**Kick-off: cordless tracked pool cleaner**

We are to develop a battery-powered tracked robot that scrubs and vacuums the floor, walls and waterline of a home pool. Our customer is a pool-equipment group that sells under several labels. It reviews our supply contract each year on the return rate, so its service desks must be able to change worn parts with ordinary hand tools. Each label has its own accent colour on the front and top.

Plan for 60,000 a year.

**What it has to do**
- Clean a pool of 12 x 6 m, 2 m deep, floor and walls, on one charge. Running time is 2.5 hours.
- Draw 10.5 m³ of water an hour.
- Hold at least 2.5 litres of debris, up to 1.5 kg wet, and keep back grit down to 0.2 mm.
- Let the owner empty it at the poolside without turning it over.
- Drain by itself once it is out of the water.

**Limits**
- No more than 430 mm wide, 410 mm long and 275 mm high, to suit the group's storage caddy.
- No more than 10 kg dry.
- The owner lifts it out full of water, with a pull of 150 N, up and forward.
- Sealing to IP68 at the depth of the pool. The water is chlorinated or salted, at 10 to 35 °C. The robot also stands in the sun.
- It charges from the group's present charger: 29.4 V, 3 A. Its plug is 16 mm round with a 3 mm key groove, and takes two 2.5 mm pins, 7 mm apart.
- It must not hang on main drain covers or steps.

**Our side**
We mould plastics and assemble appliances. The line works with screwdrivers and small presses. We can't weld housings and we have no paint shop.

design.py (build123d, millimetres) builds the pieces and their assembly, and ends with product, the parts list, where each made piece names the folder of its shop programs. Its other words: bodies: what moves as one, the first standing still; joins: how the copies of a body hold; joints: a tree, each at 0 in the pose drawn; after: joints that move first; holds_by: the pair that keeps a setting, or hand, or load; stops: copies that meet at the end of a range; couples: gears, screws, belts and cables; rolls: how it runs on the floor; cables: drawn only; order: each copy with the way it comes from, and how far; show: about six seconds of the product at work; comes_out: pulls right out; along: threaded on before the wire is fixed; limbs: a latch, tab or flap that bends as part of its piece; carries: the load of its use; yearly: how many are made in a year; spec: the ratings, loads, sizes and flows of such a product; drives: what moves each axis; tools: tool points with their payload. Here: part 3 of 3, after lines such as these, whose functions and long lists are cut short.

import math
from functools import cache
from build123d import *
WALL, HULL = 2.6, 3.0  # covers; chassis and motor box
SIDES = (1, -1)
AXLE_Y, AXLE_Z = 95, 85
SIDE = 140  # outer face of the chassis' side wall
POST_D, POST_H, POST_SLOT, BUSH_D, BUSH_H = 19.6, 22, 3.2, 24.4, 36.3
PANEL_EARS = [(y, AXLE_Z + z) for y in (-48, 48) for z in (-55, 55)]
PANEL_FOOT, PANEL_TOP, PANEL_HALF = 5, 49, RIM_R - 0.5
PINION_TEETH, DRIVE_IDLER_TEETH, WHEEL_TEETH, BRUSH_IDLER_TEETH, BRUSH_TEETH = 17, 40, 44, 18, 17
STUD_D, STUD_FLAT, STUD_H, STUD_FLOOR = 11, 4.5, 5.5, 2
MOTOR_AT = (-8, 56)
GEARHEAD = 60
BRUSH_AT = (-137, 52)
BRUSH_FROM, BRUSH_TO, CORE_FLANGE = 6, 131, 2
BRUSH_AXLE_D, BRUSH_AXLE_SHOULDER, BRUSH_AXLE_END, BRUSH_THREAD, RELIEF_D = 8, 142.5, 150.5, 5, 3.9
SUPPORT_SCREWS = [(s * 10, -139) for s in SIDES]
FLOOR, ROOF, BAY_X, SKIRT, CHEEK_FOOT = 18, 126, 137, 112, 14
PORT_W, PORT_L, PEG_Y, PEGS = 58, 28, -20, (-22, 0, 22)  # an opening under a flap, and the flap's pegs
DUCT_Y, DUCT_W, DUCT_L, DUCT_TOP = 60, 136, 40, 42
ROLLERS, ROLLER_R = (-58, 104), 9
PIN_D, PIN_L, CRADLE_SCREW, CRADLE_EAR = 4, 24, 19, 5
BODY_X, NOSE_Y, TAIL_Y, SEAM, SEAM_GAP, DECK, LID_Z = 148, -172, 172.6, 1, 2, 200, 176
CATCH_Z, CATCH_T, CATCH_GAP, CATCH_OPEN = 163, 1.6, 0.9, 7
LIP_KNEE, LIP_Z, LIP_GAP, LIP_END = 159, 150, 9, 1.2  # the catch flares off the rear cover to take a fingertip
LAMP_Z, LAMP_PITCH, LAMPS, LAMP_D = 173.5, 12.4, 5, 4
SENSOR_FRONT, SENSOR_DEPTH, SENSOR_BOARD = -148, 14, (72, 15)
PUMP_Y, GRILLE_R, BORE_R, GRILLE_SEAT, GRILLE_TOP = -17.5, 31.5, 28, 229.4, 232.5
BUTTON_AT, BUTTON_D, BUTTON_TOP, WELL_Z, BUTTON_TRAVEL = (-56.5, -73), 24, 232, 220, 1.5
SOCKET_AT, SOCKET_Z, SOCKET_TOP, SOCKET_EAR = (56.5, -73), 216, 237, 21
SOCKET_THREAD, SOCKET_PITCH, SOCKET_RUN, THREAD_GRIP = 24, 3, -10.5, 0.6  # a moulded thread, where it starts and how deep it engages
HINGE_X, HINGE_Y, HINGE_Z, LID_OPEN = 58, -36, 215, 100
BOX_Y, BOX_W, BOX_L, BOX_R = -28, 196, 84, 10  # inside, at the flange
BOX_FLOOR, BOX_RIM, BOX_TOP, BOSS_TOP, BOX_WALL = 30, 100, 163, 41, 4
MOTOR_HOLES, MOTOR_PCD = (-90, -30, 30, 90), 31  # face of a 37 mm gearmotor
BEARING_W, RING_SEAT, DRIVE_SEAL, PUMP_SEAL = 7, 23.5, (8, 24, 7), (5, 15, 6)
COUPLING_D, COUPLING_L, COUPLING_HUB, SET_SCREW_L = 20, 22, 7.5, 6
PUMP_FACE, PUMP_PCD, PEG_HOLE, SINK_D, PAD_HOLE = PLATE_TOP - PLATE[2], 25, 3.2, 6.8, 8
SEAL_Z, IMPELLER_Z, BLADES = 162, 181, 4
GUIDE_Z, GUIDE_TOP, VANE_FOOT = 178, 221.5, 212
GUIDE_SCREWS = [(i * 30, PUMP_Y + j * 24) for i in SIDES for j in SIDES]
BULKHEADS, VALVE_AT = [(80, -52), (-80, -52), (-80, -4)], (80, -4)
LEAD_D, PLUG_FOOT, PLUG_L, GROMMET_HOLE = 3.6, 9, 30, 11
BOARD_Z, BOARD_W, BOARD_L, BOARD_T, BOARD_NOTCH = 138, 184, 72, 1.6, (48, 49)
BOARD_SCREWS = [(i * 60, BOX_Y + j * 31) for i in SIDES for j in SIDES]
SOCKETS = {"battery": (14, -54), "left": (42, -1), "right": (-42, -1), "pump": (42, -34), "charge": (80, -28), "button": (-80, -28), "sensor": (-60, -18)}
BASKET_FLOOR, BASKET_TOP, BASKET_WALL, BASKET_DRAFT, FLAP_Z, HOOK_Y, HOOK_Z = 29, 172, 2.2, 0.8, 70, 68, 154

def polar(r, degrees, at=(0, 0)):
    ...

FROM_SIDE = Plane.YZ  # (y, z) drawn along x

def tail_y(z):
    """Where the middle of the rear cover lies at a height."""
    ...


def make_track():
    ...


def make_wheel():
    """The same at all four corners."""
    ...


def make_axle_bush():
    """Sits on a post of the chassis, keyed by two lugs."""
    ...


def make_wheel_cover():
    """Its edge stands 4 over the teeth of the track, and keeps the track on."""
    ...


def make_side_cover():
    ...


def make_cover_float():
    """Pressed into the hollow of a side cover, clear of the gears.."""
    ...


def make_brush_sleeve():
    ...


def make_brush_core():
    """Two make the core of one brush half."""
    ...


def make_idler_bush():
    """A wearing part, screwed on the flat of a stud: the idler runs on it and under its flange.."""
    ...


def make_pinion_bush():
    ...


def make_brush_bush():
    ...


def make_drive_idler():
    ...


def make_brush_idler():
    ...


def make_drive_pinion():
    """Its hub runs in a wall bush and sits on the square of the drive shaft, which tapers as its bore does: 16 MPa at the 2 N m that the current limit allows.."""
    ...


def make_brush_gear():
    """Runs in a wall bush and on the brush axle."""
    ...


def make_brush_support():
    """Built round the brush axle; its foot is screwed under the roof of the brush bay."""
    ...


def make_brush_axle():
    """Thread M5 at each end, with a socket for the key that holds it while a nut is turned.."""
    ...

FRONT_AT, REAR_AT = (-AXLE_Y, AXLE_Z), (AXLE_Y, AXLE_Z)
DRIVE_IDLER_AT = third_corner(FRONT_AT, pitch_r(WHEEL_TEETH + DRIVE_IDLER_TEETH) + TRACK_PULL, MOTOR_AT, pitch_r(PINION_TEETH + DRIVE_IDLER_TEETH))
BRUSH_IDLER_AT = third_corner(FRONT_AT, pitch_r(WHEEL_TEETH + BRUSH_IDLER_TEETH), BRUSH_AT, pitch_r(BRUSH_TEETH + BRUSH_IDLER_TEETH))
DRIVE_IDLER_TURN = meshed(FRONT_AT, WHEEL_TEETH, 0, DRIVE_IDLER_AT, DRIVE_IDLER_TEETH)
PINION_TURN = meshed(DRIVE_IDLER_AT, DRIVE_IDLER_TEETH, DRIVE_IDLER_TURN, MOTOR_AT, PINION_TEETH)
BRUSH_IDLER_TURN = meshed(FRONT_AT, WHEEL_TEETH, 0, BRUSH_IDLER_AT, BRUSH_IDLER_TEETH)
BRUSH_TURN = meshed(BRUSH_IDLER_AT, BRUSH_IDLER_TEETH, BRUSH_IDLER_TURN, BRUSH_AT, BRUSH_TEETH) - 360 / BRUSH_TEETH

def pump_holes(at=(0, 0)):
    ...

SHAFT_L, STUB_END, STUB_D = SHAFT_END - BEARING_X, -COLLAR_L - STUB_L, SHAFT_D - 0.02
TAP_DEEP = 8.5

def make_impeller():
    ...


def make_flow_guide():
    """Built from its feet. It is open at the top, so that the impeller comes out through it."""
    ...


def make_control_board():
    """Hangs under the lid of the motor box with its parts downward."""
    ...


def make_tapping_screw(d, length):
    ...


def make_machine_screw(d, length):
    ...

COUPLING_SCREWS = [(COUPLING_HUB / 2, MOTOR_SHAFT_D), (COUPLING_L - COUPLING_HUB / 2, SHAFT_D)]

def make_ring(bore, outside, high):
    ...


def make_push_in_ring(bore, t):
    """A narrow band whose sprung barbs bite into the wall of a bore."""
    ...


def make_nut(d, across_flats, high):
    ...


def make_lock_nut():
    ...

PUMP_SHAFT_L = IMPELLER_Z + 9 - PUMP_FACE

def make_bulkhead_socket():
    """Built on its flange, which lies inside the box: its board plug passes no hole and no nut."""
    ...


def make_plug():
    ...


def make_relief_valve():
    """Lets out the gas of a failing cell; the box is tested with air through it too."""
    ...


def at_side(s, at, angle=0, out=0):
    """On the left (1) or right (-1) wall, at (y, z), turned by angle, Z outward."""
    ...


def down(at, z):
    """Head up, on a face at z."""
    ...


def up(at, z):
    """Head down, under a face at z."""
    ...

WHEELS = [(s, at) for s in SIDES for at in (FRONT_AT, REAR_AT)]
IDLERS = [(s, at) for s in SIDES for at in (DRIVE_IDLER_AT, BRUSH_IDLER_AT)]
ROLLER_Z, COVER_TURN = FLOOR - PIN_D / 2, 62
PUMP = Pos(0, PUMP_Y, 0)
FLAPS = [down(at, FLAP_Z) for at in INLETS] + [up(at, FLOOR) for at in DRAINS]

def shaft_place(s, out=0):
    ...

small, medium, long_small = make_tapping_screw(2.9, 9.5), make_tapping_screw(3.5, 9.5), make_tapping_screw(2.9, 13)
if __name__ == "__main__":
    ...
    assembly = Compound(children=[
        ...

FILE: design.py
        PUMP * Pos(0, 0, SEAL_Z + PUMP_SEAL[2]) * make_push_in_ring(PUMP_SEAL[1], 0.3),  # Pump seal retainer-1
        PUMP * Pos(0, 0, IMPELLER_Z) * make_impeller(),  # Impeller-1
        PUMP * Pos(0, 0, IMPELLER_Z + 12) * make_machine_screw(3, 8),  # Impeller screw-1
        PUMP * Pos(0, 0, GUIDE_Z) * make_flow_guide(),  # Flow guide-1
        *[down(at, GUIDE_Z + 2.6) * small for at in GUIDE_SCREWS],  # Guide screw
        *[down(at, BOX_TOP - HULL) * make_bulkhead_socket() for at in BULKHEADS],  # Bulkhead socket
        *[down(at, BOX_TOP - HULL + PLUG_FOOT) * make_plug() for at in BULKHEADS],  # Plug
        down(VALVE_AT, BOX_TOP) * make_relief_valve(),  # Relief valve-1
        *[place * make_nut(12, 17, 5) for place in [*(down(at, BOX_TOP) for at in BULKHEADS), up(VALVE_AT, BOX_TOP - HULL), up(BUTTON_AT, WELL_Z - WALL)]],  # Panel nut
        up((0, BOX_Y), BOARD_Z) * make_control_board(),  # Control board-1
        *[up(at, BOARD_Z - BOARD_T) * small for at in BOARD_SCREWS],  # Board screw
        *[at_side(s, MOTOR_AT) * make_pinion_bush() for s in SIDES],  # Pinion bush
        *[at_side(s, BRUSH_AT) * make_brush_bush() for s in SIDES],  # Brush bush
        *[at_side(s, MOTOR_AT, PINION_TURN) * make_drive_pinion() for s in SIDES],  # Drive pinion
        *[shaft_place(s, SHAFT_L + 3) * make_machine_screw(4, 10) for s in SIDES],  # Pinion screw
        *[at_side(s, DRIVE_IDLER_AT, DRIVE_IDLER_TURN) * make_drive_idler() for s in SIDES],  # Drive idler
        *[at_side(s, BRUSH_IDLER_AT, BRUSH_IDLER_TURN) * make_brush_idler() for s in SIDES],  # Brush idler
        *[at_side(s, at) * make_idler_bush() for s, at in IDLERS],  # Idler bush
        *[at_side(s, at, 0, STUD_H + STUD_FLOOR) * medium for s, at in IDLERS],  # Idler screw
        *[at_side(s, (0, AXLE_Z)) * make_side_cover() for s in SIDES],  # Side cover
        *[at_side(s, (0, AXLE_Z)) * make_cover_float() for s in SIDES],  # Cover float
        *[at_side(s, at, 0, PANEL_FOOT + 2.5) * small for s in SIDES for at in PANEL_EARS],  # Side screw
        *[at_side(s, at) * make_wheel() for s, at in WHEELS],  # Wheel
        *[at_side(s, at) * make_axle_bush() for s, at in WHEELS],  # Axle bush
        *[at_side(s, at, 0, POST_H + 2.5) * make_tapping_screw(4.2, 19) for s, at in WHEELS],  # Axle screw
        *[at_side(s, (0, AXLE_Z)) * make_track() for s in SIDES],  # Track
        *[at_side(s, at, COVER_TURN) * make_wheel_cover() for s, at in WHEELS],  # Wheel cover
        Pos(0, *BRUSH_AT) * FROM_SIDE.location * make_brush_support(),  # Brush support-1
        *[up(at, ROOF - 3.15) * small for at in SUPPORT_SCREWS],  # Support screw
        *[at_side(s, BRUSH_AT, BRUSH_TURN, BRUSH_FROM - SIDE) * make_brush_sleeve() for s in SIDES],  # Brush sleeve
        *[at_side(s, BRUSH_AT, BRUSH_TURN, x - SIDE) * Rot(flip, 0, 0) * make_brush_core() for s in SIDES for x, flip in ((BRUSH_FROM, 0), (BRUSH_TO, 180))],  # Brush core

        *[at_side(s, BRUSH_AT, BRUSH_TURN) * make_brush_gear() for s in SIDES],  # Brush gear
        Pos(0, *BRUSH_AT) * FROM_SIDE.location * make_brush_axle(),  # Brush axle-1
        *[at_side(s, BRUSH_AT, 0, BRUSH_AXLE_SHOULDER - SIDE) * make_ring(5.3, 10, 1) for s in SIDES],  # Axle washer
        *[at_side(s, BRUSH_AT, 0, BRUSH_AXLE_SHOULDER + 1 - SIDE) * make_lock_nut() for s in SIDES],  # Axle nut
    ])


def copies(name, *numbers):
    return [f"{name}-{n}" for n in (numbers if len(numbers) > 1 else range(1, numbers[0] + 1))]


def made(name, material, finish, **more):
    return {name: {"folder": name.lower().replace(" ", "_"), "material": material, "finish": finish, **more}}


def thread(male, d, pitch, z0, z1, at=(0, 0)):
    return {"male": male, "d": d, "pitch": pitch, "from": [*at, z0], "to": [*at, z1]}


def put(names, way=None, travel=30, **more):
    return {"put": [names] if isinstance(names, str) else names, **({"from": list(way), "travel": travel} if way else {}), **more}


def group(name, way, travel, *steps):
    return [{"group": name, "steps": list(steps)}, put("@" + name, way, travel)]


def lead(d, *points, start, end):
    """A cable on the frame through points; it leaves along start and arrives along end."""
    ways = [start, *([c - a for a, c in zip(p[:3], q)] for p, q in zip(points, points[2:])), end]
    return {"d": d, "finish": "black rubber", "through": [["frame", list(p[:3]), list(p[3:] or w)] for p, w in zip(points, ways)]}


GREY, DARK, BLACK, TEAL, WHITE, STEEL = "#696b6f plastic", "#55575b plastic", "#141416 plastic", "#12b2c6 plastic", "#ecece6 plastic", "stainless steel"
UP, DOWN, AHEAD, BEHIND = (0, 0, 1), (0, 0, -1), (0, -1, 0), (0, 1, 0)
SIDE_NAMES = [(1, "left", 1), (2, "right", -1)]
GEARMOTOR = "brushless motor 37 mm 24 V 8 W, geared 60:1, Hall sensors, keyed plug"
PUMP_MOTOR = "brushless motor 42 mm 24 V 50 W 3500 rpm, two ball bearings, stainless shaft, Hall sensors, keyed plug"
SWITCH = "sealed push switch 12 mm IP68 36 V 2 A, momentary, with lead"
TAPPERS = {"2.9x9.5": ["Tail", "Trim", "Float", "Sensor", "Socket", "Arm", "Guide", "Board", "Side", "Support"], "2.9x13": ["Cover", "Cradle"],
           "3.5x9.5": ["Bracket", "Strap", "Idler"], "3.5x13": ["Foot", "Plate"], "3.5x16": ["Nose", "Handle", "Window", "Rim"], "4.2x19": ["Axle"]}

PIECES = {
    **made("Chassis", "ASA", DARK), **made("Front cover", "ASA", GREY), **made("Rear cover", "ASA", GREY), **made("Handle", "PC-ABS", GREY),
    **made("Front trim", "ASA", TEAL), **made("Window", "PC", BLACK), **made("Sensor housing", "PC", "#58bcff plastic"), **made("Sensor board", "FR4", "green"),
    **made("Grille", "ASA", TEAL), **made("Button", "ASA", GREY), **made("Lid", "PC", "#232326 plastic"), **made("Lid trim", "ASA", TEAL),
    **made("Charge socket", "PBT-GF30", BLACK), **made("Cap seal", "silicone", "#d8d8d0 rubber"),
    **made("Charge cap", "PP", BLACK),
    **made("Hinge arm", "PBT-GF30", BLACK), **made("Pin cradle", "PBT-GF30", BLACK), **made("Roller", "acetal (POM)", BLACK), **made("Float", "foam", "white foam"), **made("Side float", "foam", "white foam"), **made("Cover float", "foam", "white foam"),
    **made("Basket", "ABS", WHITE), **made("Basket lid", "ABS", WHITE), **made("Wall mesh", "fabric", "#cfd3d6 fabric"), **made("Lid mesh", "fabric", "#cfd3d6 fabric"),
    **made("Flap", "silicone", "#9a9c9e rubber"), **made("Motor box", "PC-ABS", "#2c2d30 plastic"), **made("Box lid", "PC-ABS", "#2c2d30 plastic"), **made("Box gasket", "silicone", "#c8502c rubber"),
    **made("Motor bracket", "galvanised steel DX51D", "zinc steel"), **made("Battery strap", "galvanised steel DX51D", "zinc steel"), **made("Pump plate", "aluminium 5052-H32", "aluminium"),
    **made("Battery pad", "foam", "black foam"), **made("Heat pad", "silicone", "#8fa3b0 rubber"), **made("Impeller", "PA6-GF30", BLACK), **made("Flow guide", "ABS", TEAL), **made("Control board", "FR4", "green"),
    **made("Drive shaft", "stainless steel 316", STEEL, threads=[thread(False, 4, 0.7, SHAFT_L, SHAFT_L - TAP_DEEP)]),
    **made("Drive pinion", "acetal (POM)", WHITE), **made("Brush gear", "acetal (POM)", WHITE), **made("Drive idler", "acetal (POM)", WHITE), **made("Brush idler", "acetal (POM)", WHITE),
    **made("Axle bush", "HDPE", WHITE), **made("Idler bush", "HDPE", WHITE), **made("Pinion bush", "HDPE", BLACK), **made("Brush bush", "HDPE", BLACK),
    **made("Side cover", "ASA", "#5e6064 plastic"), **made("Wheel", "acetal (POM)", "#2c2d30 plastic"), **made("Wheel cover", "ASA", "#5e6064 plastic"),
    **made("Track", "rubber EPDM", "#939498 rubber"), **made("Brush support", "acetal (POM)", BLACK), **made("Brush sleeve", "rubber EPDM", "#1c1c1e rubber"), **made("Brush core", "PP", "#2c2d30 plastic"),
    **made("Brush axle", "stainless steel 316", STEEL, threads=[thread(True, BRUSH_THREAD, 0.8, s * BRUSH_AXLE_END, s * (BRUSH_AXLE_SHOULDER + 1.5)) for s in SIDES]),
    **{f"{use} screw": {"bought": f"TAPPING {size}", "material": "stainless steel 316", "finish": STEEL} for size, uses in TAPPERS.items() for use in uses},
    **{name: {"bought": size, "material": "stainless steel 316", "finish": STEEL} for name, size in (
        ("Motor screw", "ISO7045 M3x6"), ("Pump screw", "ISO10642 M3x8"), ("Impeller screw", "ISO7045 M3x8"), ("Pinion screw", "ISO7045 M4x10"), ("Set screw", f"ISO4026 M4x{SET_SCREW_L}"),
        ("Pin", f"ISO2338 {PIN_D}x{PIN_L}"), ("Axle washer", "ISO7089 M5"), ("Axle nut", "ISO7040 M5"), ("Float washer", "wide washer 3.2 x 12 x 0.8"))},
    "Bearing inner ring": {"bought": "BEARING 608"}, "Bearing outer ring": {"bought": "BEARING 608"},
    "Drive seal": {"bought": "shaft seal 8 x 24 x 7 FKM, stainless spring", "material": "rubber FKM", "finish": "#5a3424 rubber", "grams": 4},
    "Pump seal": {"bought": "shaft seal 5 x 15 x 6 FKM, stainless spring", "material": "rubber FKM", "finish": "#5a3424 rubber", "grams": 2},
    "Gearmotor": {"bought": GEARMOTOR, "material": "steel", "finish": "zinc steel", "grams": 345, "threads": [thread(False, 3, 0.5, 0, -6, polar(MOTOR_PCD / 2, 60 * k + 30)) for k in range(6)]},
    "Gearmotor shaft": {"bought": GEARMOTOR, "material": "steel", "finish": "steel", "grams": 5},
    "Coupling": {"bought": "Oldham coupling 20 x 22, bores 6 and 8, 1.5 N m, 3 N m peak", "material": "aluminium 6061-T6", "finish": "aluminium", "grams": 14,
                 "threads": [{"male": False, "d": 4, "pitch": 0.7, "from": [COUPLING_D / 2, 0, z], "to": [d / 2, 0, z]} for z, d in COUPLING_SCREWS]},
    "Pump motor": {"bought": PUMP_MOTOR, "material": "steel", "finish": "black paint", "grams": 338, "threads": [thread(False, 3, 0.5, 0, -6, at) for at in pump_holes()]},
    "Pump shaft": {"bought": PUMP_MOTOR, "material": "stainless steel 316", "finish": STEEL, "grams": 12, "threads": [thread(False, 3, 0.5, PUMP_SHAFT_L, PUMP_SHAFT_L - 7)]},
    "Battery": {"bought": "lithium-ion battery pack 25.2 V 7.0 Ah, 7S2P 18650, with protection board, thermistor and keyed plug", "material": "PVC", "finish": "#2a62c0 plastic", "grams": 800},
    "Tolerance ring": {"bought": "tolerance ring 22 x 7, for a bore of 23.5", "material": "stainless steel 304", "finish": STEEL, "grams": 1},
    **{f"{use} seal retainer": {"bought": f"self-locking push-in ring for a bore of {seal[1]}", "material": "stainless steel 316", "finish": STEEL}
       for use, seal in (("Drive", DRIVE_SEAL), ("Pump", PUMP_SEAL))},
    "Bulkhead socket": {"bought": "M8 panel socket IP68 60 V, keyed (three poles 4 A, four poles, six poles 1.5 A), for rear mounting, M12 x 1.5 body with sealing ring, potted lead and board plug", "material": "stainless steel 316", "finish": STEEL, "grams": 12,
                        "threads": [thread(True, 12, 1.5, PLUG_FOOT - 0.5, 0), thread(True, 8, 1, PLUG_FOOT + 6, PLUG_FOOT - 0.5)]},  # charger, button and sensor module each have their own number of poles
    "Plug": {"bought": "M8 plug IP68 60 V, keyed, moulded on its lead", "material": "PVC", "finish": BLACK, "grams": 6, "threads": [thread(False, 8, 1, 0, 6)]},
    "Grommet": {"bought": "split grommet for a hole of 11 and a lead of 3.6", "material": "rubber EPDM", "finish": "black rubber", "grams": 0.7},
    "Relief valve": {"bought": "pressure relief valve M12 x 1.5 IP68, opens outward at 0.3 bar, with test port and sealing ring", "material": "brass", "finish": "brass", "grams": 16, "threads": [thread(True, 12, 1.5, 0, -8.5)]},
    "Panel nut": {"bought": "lock nut M12 x 1.5, nylon", "material": "PA6", "finish": BLACK, "grams": 1, "threads": [thread(False, 12, 1.5, 0, 5)]},
    "Switch": {"bought": SWITCH, "material": "PA6", "finish": BLACK, "grams": 8, "threads": [thread(True, 12, 1.5, 0, -14)]},
    "Switch plunger": {"bought": SWITCH, "material": "PA6", "finish": BLACK, "grams": 1},
    "Charge contact": {"bought": "gold-plated contact pin 2.5 mm 10 A", "material": "brass", "finish": "gold", "grams": 0.7},
    "Socket potting": {"bought": "polyurethane potting resin", "material": "resin", "finish": BLACK, "grams": 3},
    "Sensor potting": {"bought": "polyurethane potting resin, sensor fill", "material": "resin", "finish": BLACK, "grams": 8},
    "Sensor gel": {"bought": "polyurethane potting resin, soft gel", "material": "resin", "finish": "clear"},
}

BODIES = {
    "frame": ["Chassis-1"],
    "impeller": ["Impeller-1", "Pump shaft-1", "Impeller screw-1"],
    "lid": ["Lid-1", "Lid trim-1", *copies("Trim screw", 4), *copies("Hinge arm", 2), *copies("Arm screw", 4)],
    "basket": ["Basket-1", "Basket lid-1", *copies("Lid mesh", 2), *copies("Wall mesh", 9), *copies("Flap", 2)],
    "cap": ["Charge cap-1", "Cap seal-1"], "button": ["Button-1", "Switch plunger-1"], "front roller": ["Roller-1"], "rear roller": ["Roller-2"],
}
JOINTS, COUPLES, DRIVES, JOINS, SIDE_STEPS = [], [], [], [], []
for n, side, s in SIDE_NAMES:
    front, rear, out = 2 * n - 1, 2 * n, (s, 0, 0)
    for name, at, parts in (
            ("drive", MOTOR_AT, [f"{piece}-{n}" for piece in ("Drive shaft", "Gearmotor shaft", "Coupling", "Bearing inner ring", "Drive pinion", "Pinion screw")] + copies("Set screw", front, rear)),
            ("drive idler", DRIVE_IDLER_AT, [f"Drive idler-{n}"]), ("front wheel", FRONT_AT, [f"Wheel-{front}", f"Wheel cover-{front}"]), ("rear wheel", REAR_AT, [f"Wheel-{rear}", f"Wheel cover-{rear}"]),
            ("brush idler", BRUSH_IDLER_AT, [f"Brush idler-{n}"]), ("brush", BRUSH_AT, [f"Brush sleeve-{n}", f"Brush gear-{n}", *copies("Brush core", front, rear)])):
        BODIES[f"{side} {name}"] = parts
        JOINTS.append({"name": f"{side} {name}", "type": "hinge", "on": "frame", "moves": f"{side} {name}", "at": [s * SIDE, *at], "axis": [1, 0, 0]})
    COUPLES += [{"follows": f"{side} {follows}", "drive": f"{side} {drive}", "ratio": -ratio, "between": between} for follows, drive, ratio, between in (
        ("drive idler", "drive", PINION_TEETH / DRIVE_IDLER_TEETH, [f"Drive idler-{n}", f"Drive pinion-{n}"]), ("front wheel", "drive idler", DRIVE_IDLER_TEETH / WHEEL_TEETH, [f"Wheel-{front}", f"Drive idler-{n}"]),
        ("brush idler", "front wheel", WHEEL_TEETH / BRUSH_IDLER_TEETH, [f"Brush idler-{n}", f"Wheel-{front}"]), ("brush", "brush idler", BRUSH_IDLER_TEETH / BRUSH_TEETH, [f"Brush gear-{n}", f"Brush idler-{n}"]))]
    COUPLES.append({"follows": f"{side} rear wheel", "drive": f"{side} front wheel", "between": copies("Wheel", rear, front), "belt": f"Track-{n}"})
    DRIVES.append({"joint": f"{side} drive", "by": [f"Gearmotor-{n}", f"Gearmotor shaft-{n}"], "rated": 0.7, "peak": 2, "speed": 3500 * 6 / GEARHEAD})  # 11 m/min on the floor
    JOINS += [[f"Bearing outer ring-{n}", f"Tolerance ring-{n}", "press"], [f"Bearing inner ring-{n}", f"Drive shaft-{n}", "press"], [f"Side float-{n}", "Motor box-1", "press"], [f"Cover float-{n}", f"Side cover-{n}", "press"],
              *([f"{piece}-{n}", "Motor box-1", "press"] for piece in ("Tolerance ring", "Drive seal", "Drive seal retainer")),
              [f"Pinion screw-{n}", f"Drive shaft-{n}", "glue"], *([screw, f"Coupling-{n}", "glue"] for screw in copies("Set screw", front, rear)), *([screw, f"Gearmotor-{n}", "glue"] for screw in copies("Motor screw", *range(4 * n - 3, 4 * n + 1))),  # thread lock
              [f"Charge contact-{n}", "Socket potting-1", "glue"], [f"Flap-{n}", "Basket-1", "snap"], [f"Flap-{n + 2}", "Chassis-1", "snap"],
              *([f"Brush core-{k}", f"Brush sleeve-{n}", "press"] for k in (front, rear)), *([f"Wheel cover-{k}", f"Wheel-{k}", "snap"] for k in (front, rear)), *([f"{gear} bush-{n}", "Chassis-1", how] for gear in ("Pinion", "Brush") for how in ("press", "snap"))]
    SIDE_STEPS += [
        put(f"Drive pinion-{n}", out, 50), put(f"Pinion screw-{n}", out), put([f"Drive idler-{n}", f"Brush idler-{n}"], out), put(copies("Idler bush", front, rear), out), put(copies("Idler screw", front, rear), out),
        *group(f"side cover {n}", out, 50, put(f"Side cover-{n}"), put(f"Cover float-{n}", (-s, 0, 0), 50)), put(copies("Side screw", *range(4 * n - 3, 4 * n + 1)), out, 60),
        put(copies("Wheel", front, rear), out, 60), put(copies("Axle bush", front, rear), out, 60), put(copies("Axle screw", front, rear), out, 60), put(f"Track-{n}", out, 60), put(copies("Wheel cover", front, rear), out)]


def motor_steps(n, s):
    """The bearing is pressed on its shaft on the bench, and then into the box by its outer ring, so that no force reaches the gearmotor."""
    out, screws = (s, 0, 0), (0, *polar(1, PINION_TURN))
    return [*group(f"gearmotor {n}", UP, 90, put([f"Gearmotor-{n}", f"Gearmotor shaft-{n}"]), put(f"Motor bracket-{n}", out), put(copies("Motor screw", *range(4 * n - 3, 4 * n + 1)), out),
                   put(f"Coupling-{n}", out), put(f"Set screw-{2 * n - 1}", screws)),
            put(copies("Bracket screw", 2 * n - 1, 2 * n), UP, 90), put(f"Tolerance ring-{n}", out),
            *group(f"shaft {n}", out, 45, put(f"Drive shaft-{n}"), put([f"Bearing inner ring-{n}", f"Bearing outer ring-{n}"], out, 45)),
            put(f"Set screw-{2 * n}", screws, 60), put(f"Drive seal-{n}", out, 40), put(f"Drive seal retainer-{n}", out)]


def brush_steps(n, s):
    return [*group(f"brush {n}", AHEAD, 110, put(f"Brush sleeve-{n}"), put(f"Brush core-{2 * n - 1}", (-s, 0, 0), 70), put(f"Brush core-{2 * n}", (s, 0, 0), 70)), put(f"Brush gear-{n}", (s, 0, 0), 50)]


def roller_steps(n):
    return [*group(f"roller {n}", DOWN, 30, put(f"Roller-{n}"), put(f"Pin-{n + 2}", (1, 0, 0))), put(f"Pin cradle-{n + 2}", DOWN), put(copies("Cradle screw", 2 * n + 3, 2 * n + 4), DOWN)]


def hinge_steps(n):
    return [*group(f"hinge {n}", DOWN, 120, put(f"Hinge arm-{n}"), put(f"Pin-{n}", (1, 0, 0))), put(f"Pin cradle-{n}", path=[[0, 0, -12], [0, -5, 0], [0, 0, -110]]), put(copies("Cradle screw", 2 * n - 1, 2 * n), DOWN, 120)]


ORDER = [
    put("Chassis-1"), put(copies("Flap", 3, 4), DOWN), *roller_steps(1), *roller_steps(2), put("Brush support-1", DOWN, 120), put(copies("Support screw", 2), DOWN, 120),
    *group("sealed unit", UP, 160, put("Motor box-1"), *motor_steps(1, 1), *motor_steps(2, -1),
           put("Battery-1", UP, 80), put("Battery pad-1", UP), put("Battery strap-1", UP, 80), put(copies("Strap screw", 2), UP, 80), put("Box gasket-1", UP),
           *group("box lid", UP, 90, put("Box lid-1"), put(copies("Bulkhead socket", 3), DOWN, 90), put([*copies("Panel nut", 3), "Relief valve-1"], UP), put("Panel nut-4", DOWN, 80),
                  *group("pump motor", DOWN, 100, put(["Pump motor-1", "Pump shaft-1"]), put("Pump plate-1", UP, 50), put(copies("Pump screw", 4), UP, 50), put("Heat pad-1", UP, 50)),
                  put(copies("Plate screw", 4), DOWN, 80), put("Pump seal-1", UP, 40), put("Pump seal retainer-1", UP), put("Control board-1", DOWN, 60), put(copies("Board screw", 4), DOWN, 60)),
           put(copies("Rim screw", 14), UP, 90), put("Impeller-1", UP), put("Impeller screw-1", UP), put("Flow guide-1", UP), put(copies("Guide screw", 4), UP, 60),
           *(put(f"Side float-{n}", (s, 0, 0), 40) for n, _, s in SIDE_NAMES)),
    put(copies("Foot screw", 4), DOWN), put(copies("Float", 2), UP, 90), put(copies("Float washer", 2), UP, 70), put(copies("Float screw", 2), UP, 70),
    *group("basket", UP, 150, put(copies("Wall mesh", 9)), put("Basket-1", UP, 160), put(copies("Flap", 2), UP, 120),  # basket and lid are moulded over their meshes
           *group("basket lid", UP, 30, put(copies("Lid mesh", 2)), put("Basket lid-1", UP))),
    put("Rear cover-1", UP, 100), put(copies("Cover screw", *range(5, 9)), DOWN, 170), put(copies("Tail screw", 2), UP),
    put(copies("Plug", 3), UP),  # they hang on the long leads of the top, which is held above while they are screwed on
    *group("top", UP, 130, put("Front cover-1"), put("Handle-1", UP, 40), put(copies("Handle screw", 6), DOWN, 100),
           *group("window", AHEAD, 60, put("Window-1"),
                  *group("sensor module", BEHIND, 50, put("Sensor housing-1"), put("Sensor board-1", BEHIND), put("Sensor potting-1", in_place="poured"), put("Sensor gel-1", in_place="poured")),
                  put(copies("Sensor screw", 2), BEHIND), put("Front trim-1", BEHIND, 60)),
           put(copies("Window screw", 2), BEHIND), put("Grommet-1", BEHIND, 15), put("Grille-1", UP), put(["Switch-1", "Switch plunger-1"], UP, 40), put("Panel nut-5", DOWN, 110), put("Button-1", UP),
           *group("socket", DOWN, 130, put("Charge socket-1"), put(copies("Charge contact", 2), UP), put("Socket potting-1", in_place="poured")), put(copies("Socket screw", 2), DOWN, 110),
           *hinge_steps(1), *hinge_steps(2), *group("lid", UP, 60, put("Lid-1"), put("Lid trim-1", UP), put(copies("Trim screw", 4), DOWN, 70)), put(copies("Arm screw", 4), DOWN, 110)),
    put(copies("Cover screw", 4), DOWN, 170), put(copies("Nose screw", 2), DOWN, 130), *(put([f"Pinion bush-{n}", f"Brush bush-{n}"], (s, 0, 0)) for n, _, s in SIDE_NAMES),
    *brush_steps(1, 1), *brush_steps(2, -1), put("Brush axle-1", (1, 0, 0), 320), *(put(f"{piece}-{n}", (s, 0, 0)) for n, _, s in SIDE_NAMES for piece in ("Axle washer", "Axle nut")), *SIDE_STEPS,
    {"group": "cap", "steps": [put("Charge cap-1"), put("Cap seal-1", DOWN)]}, put("@cap", UP, 15, lead=SOCKET_PITCH, at=[*SOCKET_AT, SOCKET_TOP]),
]

# Rails and leads.
#   Battery, 25.2 V (29.4 V full), 8 A peak: 1.5 mm2 pair to J1, through the 10 A fuse and the power switch to the three bridges. The pack has its own cut-off and thermistor.
#   Power switch: the button or the charger turns it on and the processor holds it; off, the pack feeds nothing.
#   Charger, 29.4 V 3 A: socket, 0.5 mm2 pair by a bulkhead plug to J2, 5 A fuse and blocking diode to the pack's side of the power switch.
#   Logic, 3.3 V 0.3 A: step-down converter on the control board; feeds processor, inertial sensor, radio, Hall sensors and sensor module.
#   Left and right gearmotor, 0.4 A, 1.2 A peak: a DRV8313 bridge each, whose shunt and comparator hold it to that peak; three phases and five Hall wires in one lead to J3 and J4.
#   Pump motor, 2 A, 2.4 A peak in each phase: a DRV8316 bridge for 8 A, which reports its current; the same kind of lead to J5.
#   Each Hall input has a 4k7 pull-up and 2.2 nF at its plug. A jam shows in the current and the Hall pulses, and each bridge trips on heat. The motors start only when the depth sensor finds water.
#   Button: pair by a bulkhead plug to J6. Pressed, it pulls the bridges' enable line low, which cuts all drives, and tells the processor.
#   Sensor module (five lamps, infrared pair, depth sensor): six wires by a bulkhead plug to J7. There are no brakes or fans.
PLUG_Z, PLUG_TOP = BOARD_Z - BOARD_T - 1, BOX_TOP - HULL + PLUG_FOOT + PLUG_L
CABLES = [  # battery and gearmotors have a loop each, and are plugged in with the box's lid held 90 above
    lead(4, (-55, -63.5, 101), (-42, -63.5, 114, 1, 0, 0), (52, -64, 111, 1, 0, 0), (65, -51, 110, *BEHIND), (52, -38, 109, -1, 0, 0), (27, -48, 112, -1, -0.5, 0), (*SOCKETS["battery"], 127, *UP), (*SOCKETS["battery"], PLUG_Z), start=UP, end=UP),
    *(lead(4, (s * 16, MOTOR_AT[0], MOTOR_AT[1] + 18), (s * 29, -12, 88, s, -0.3, 0), (s * 76, -22, 86, s, 0, 0), (s * 91, -7, 86, *BEHIND), (s * 76, 8, 86, -s, 0, 0), (s * 57, 4, 88, -s, -0.3, 0.2), (*SOCKETS[side], 106, *UP),
           (*SOCKETS[side], PLUG_Z), start=UP, end=UP) for _, side, s in SIDE_NAMES),
    lead(4, (19, -26.5, PUMP_FACE - 38), (*SOCKETS["pump"], PLUG_Z), start=(1, -0.4, 0), end=UP),
    *(lead(LEAD_D, (x, y, BOX_TOP - HULL - 8), (x, y, 128, *DOWN), ((x + u) / 2, (y + v) / 2, 116, u - x, v - y, 0), (u, v, 128, *UP), (u, v, PLUG_Z), start=DOWN, end=UP)
      for (x, y), (u, v) in zip(BULKHEADS, (SOCKETS[use] for use in ("charge", "button", "sensor")))),
    # The top's three leads are plugged in with the top held 130 above. Their loops lie over the floats, clear of the pump and the hinge arms
    *(lead(LEAD_D, (x, y, z), (s * 43, -86, 182, -s, -0.7, -0.1), (s * 28, -92, 182, -s, -0.2, 0), (s * 14, -95, 168, *DOWN), (s * 28, -97, 154, s, 0, 0), (s * 71, -97, 154, s, 0, 0), (s * 88, -95, 171, *UP),
           (s * 88, -86, 199, 0, 0.7, 1), (s * 85, -65, 212, -s * 0.3, 1, 0), (*at, PLUG_TOP), start=DOWN, end=DOWN)
      for s, at, (x, y, z) in zip(SIDES, BULKHEADS, ((*SOCKET_AT, SOCKET_Z - 3), (*BUTTON_AT, WELL_Z - 20)))),
    lead(LEAD_D, (0, SENSOR_FRONT + SENSOR_DEPTH, LAMP_Z), (0, -96, LAMP_Z, *BEHIND), (-17, -79, 172, -1, 0, 0), (-88, -75, 170, -1, 0.1, 0), (-107, -56, 171, *BEHIND), (-93, -35, 178, 1, 0.7, 0.5), (-83, -29, 198, *UP),
         (-81.5, -16.5, 211, 0.1, 1, 0), (*BULKHEADS[2], PLUG_TOP), start=BEHIND, end=DOWN),
]

product = {
    "name": "Cordless tracked pool cleaner",
    "yearly": 60000,
    "pieces": PIECES,
    "bodies": BODIES,
    "joins": JOINS + [
        ["Pump seal-1", "Box lid-1", "press"], ["Pump seal retainer-1", "Box lid-1", "press"], ["Grommet-1", "Front cover-1", "snap"], ["Sensor gel-1", "Sensor housing-1", "glue"],
        ["Impeller screw-1", "Pump shaft-1", "glue"], *([screw, "Pump motor-1", "glue"] for screw in copies("Pump screw", 4)),  # thread lock
        ["Grille-1", "Front cover-1", "snap"], ["Button-1", "Switch plunger-1", "glue"], ["Cap seal-1", "Charge cap-1", "press"],
        ["Basket lid-1", "Basket-1", "snap"], *(["Basket lid-1", mesh, "overmould"] for mesh in copies("Lid mesh", 2)), *(["Basket-1", mesh, "overmould"] for mesh in copies("Wall mesh", 9)),
        ["Battery pad-1", "Battery strap-1", "glue"], ["Socket potting-1", "Charge socket-1", "glue"], ["Sensor potting-1", "Sensor housing-1", "glue"], ["Sensor potting-1", "Sensor board-1", "glue"]],
    "joints": JOINTS + [
        {"name": "impeller", "type": "hinge", "on": "frame", "moves": "impeller", "at": [0, PUMP_Y, IMPELLER_Z], "axis": [0, 0, 1]},
        *({"name": name, "type": "hinge", "on": "frame", "moves": name, "at": [0, y, ROLLER_Z], "axis": [1, 0, 0]} for name, y in zip(("front roller", "rear roller"), ROLLERS)),
        {"name": "lid", "type": "hinge", "on": "frame", "moves": "lid", "at": [0, HINGE_Y, HINGE_Z], "axis": [1, 0, 0], "range": [0, LID_OPEN], "after": {"catch": CATCH_OPEN}},
        {"name": "basket", "type": "slide", "on": "frame", "moves": "basket", "at": [0, DUCT_Y, BASKET_FLOOR], "axis": [0, 0, 1], "range": [0, 160], "comes_out": True, "holds_by": "hand", "after": {"catch": CATCH_OPEN, "lid": LID_OPEN}},
        {"name": "cap", "type": "screw", "on": "frame", "moves": "cap", "at": [*SOCKET_AT, SOCKET_TOP], "axis": [0, 0, 1], "pitch": SOCKET_PITCH, "range": [0, 1440], "comes_out": True},
        {"name": "button", "type": "slide", "on": "frame", "moves": "button", "at": [*BUTTON_AT, WELL_Z], "axis": [0, 0, -1], "range": [0, BUTTON_TRAVEL], "holds_by": ["Switch-1", "Switch plunger-1"]}],
    "stops": [{"joint": "lid", "at": LID_OPEN, "between": ["Hinge arm-1", "Front cover-1"]}, {"joint": "lid", "at": 0, "between": ["Lid-1", "Rear cover-1"]}],
    "couples": COUPLES,
    "limbs": [
        {"name": "catch", "of": "Lid-1", "box": [[-24, 159.2, LIP_Z - 4], [24, 180, LID_Z - 0.5]], "at": [0, tail_y(LID_Z) + 2, LID_Z], "axis": [1, 0, 0], "range": [0, CATCH_OPEN]},
        *({"name": name, "of": f"Flap-{k + 1}", "box": [[-33, PEG_Y + 4, -0.5], [33, 18, 4]], "at": list((place * Pos(0, PEG_Y + 4, 0.5)).position), "axis": [way, 0, 0], "range": [0, high]}
          for k, (place, (name, way, high)) in enumerate(zip(FLAPS, (("left inlet flap", 1, 60), ("right inlet flap", 1, 60), ("left drain flap", -1, 25), ("right drain flap", -1, 25)))))],
    "rolls": {"along": list(AHEAD), "wheels": [["left front wheel", "Wheel-1"], ["left rear wheel", "Wheel-2"]], "driven_by": "left front wheel"},  # it runs on both tracks, which travel round these wheels
    "drives": DRIVES + [{"joint": "impeller", "by": ["Pump motor-1", "Pump shaft-1"], "rated": 0.11, "peak": 0.14, "speed": 3500 * 6}],
    "tools": [{"on": "Basket-1", "at": [0, 90, 60], "payload_kg": 1.5}],
    "cables": CABLES,
    "order": ORDER,
    "carries": [{"on": ["Basket-1"], "newtons": 15}],
    "show": [
        {"move": {"button": BUTTON_TRAVEL}, "seconds": 0.2}, {"move": {"button": 0}, "light": True, "seconds": 0.2},
        {"move": {"left drive": 540, "right drive": 540, "impeller": 2160, "left inlet flap": 60, "right inlet flap": 60}, "seconds": 2, "steady": True},
        {"move": {"left drive": 360, "right drive": 720, "impeller": 3240}, "seconds": 1, "steady": True},
        {"move": {"left inlet flap": 0, "right inlet flap": 0, "catch": CATCH_OPEN}, "seconds": 0.3}, {"move": {"lid": LID_OPEN}, "seconds": 1}, {"move": {"basket": 150}, "seconds": 1.3}],
    "spec": {
        "size": [385, 369, 245],
        "grams": 8500,
        "volts": 25.2, "watts": 65, "ip": 68, "run_hours": 2.5,
        "flows": [{"of": "water", "bar": 0.03, "in": [35, DUCT_Y + 4, FLOOR + 4], "out": [0, PUMP_Y + 14, GUIDE_TOP - 20], "open": {"left inlet flap": 60, "right inlet flap": 60}, "bore": 8}],  # 10.5 m3/h through many ways side by side, 2,000 mm2 at the least; the bore is that of one of them
        "loads": [{"on": "Handle-1", "newtons": 150, "way": [0, -0.7, 0.7], "at": [0, -141, 222]}],  # lifted out full of water
    },
}
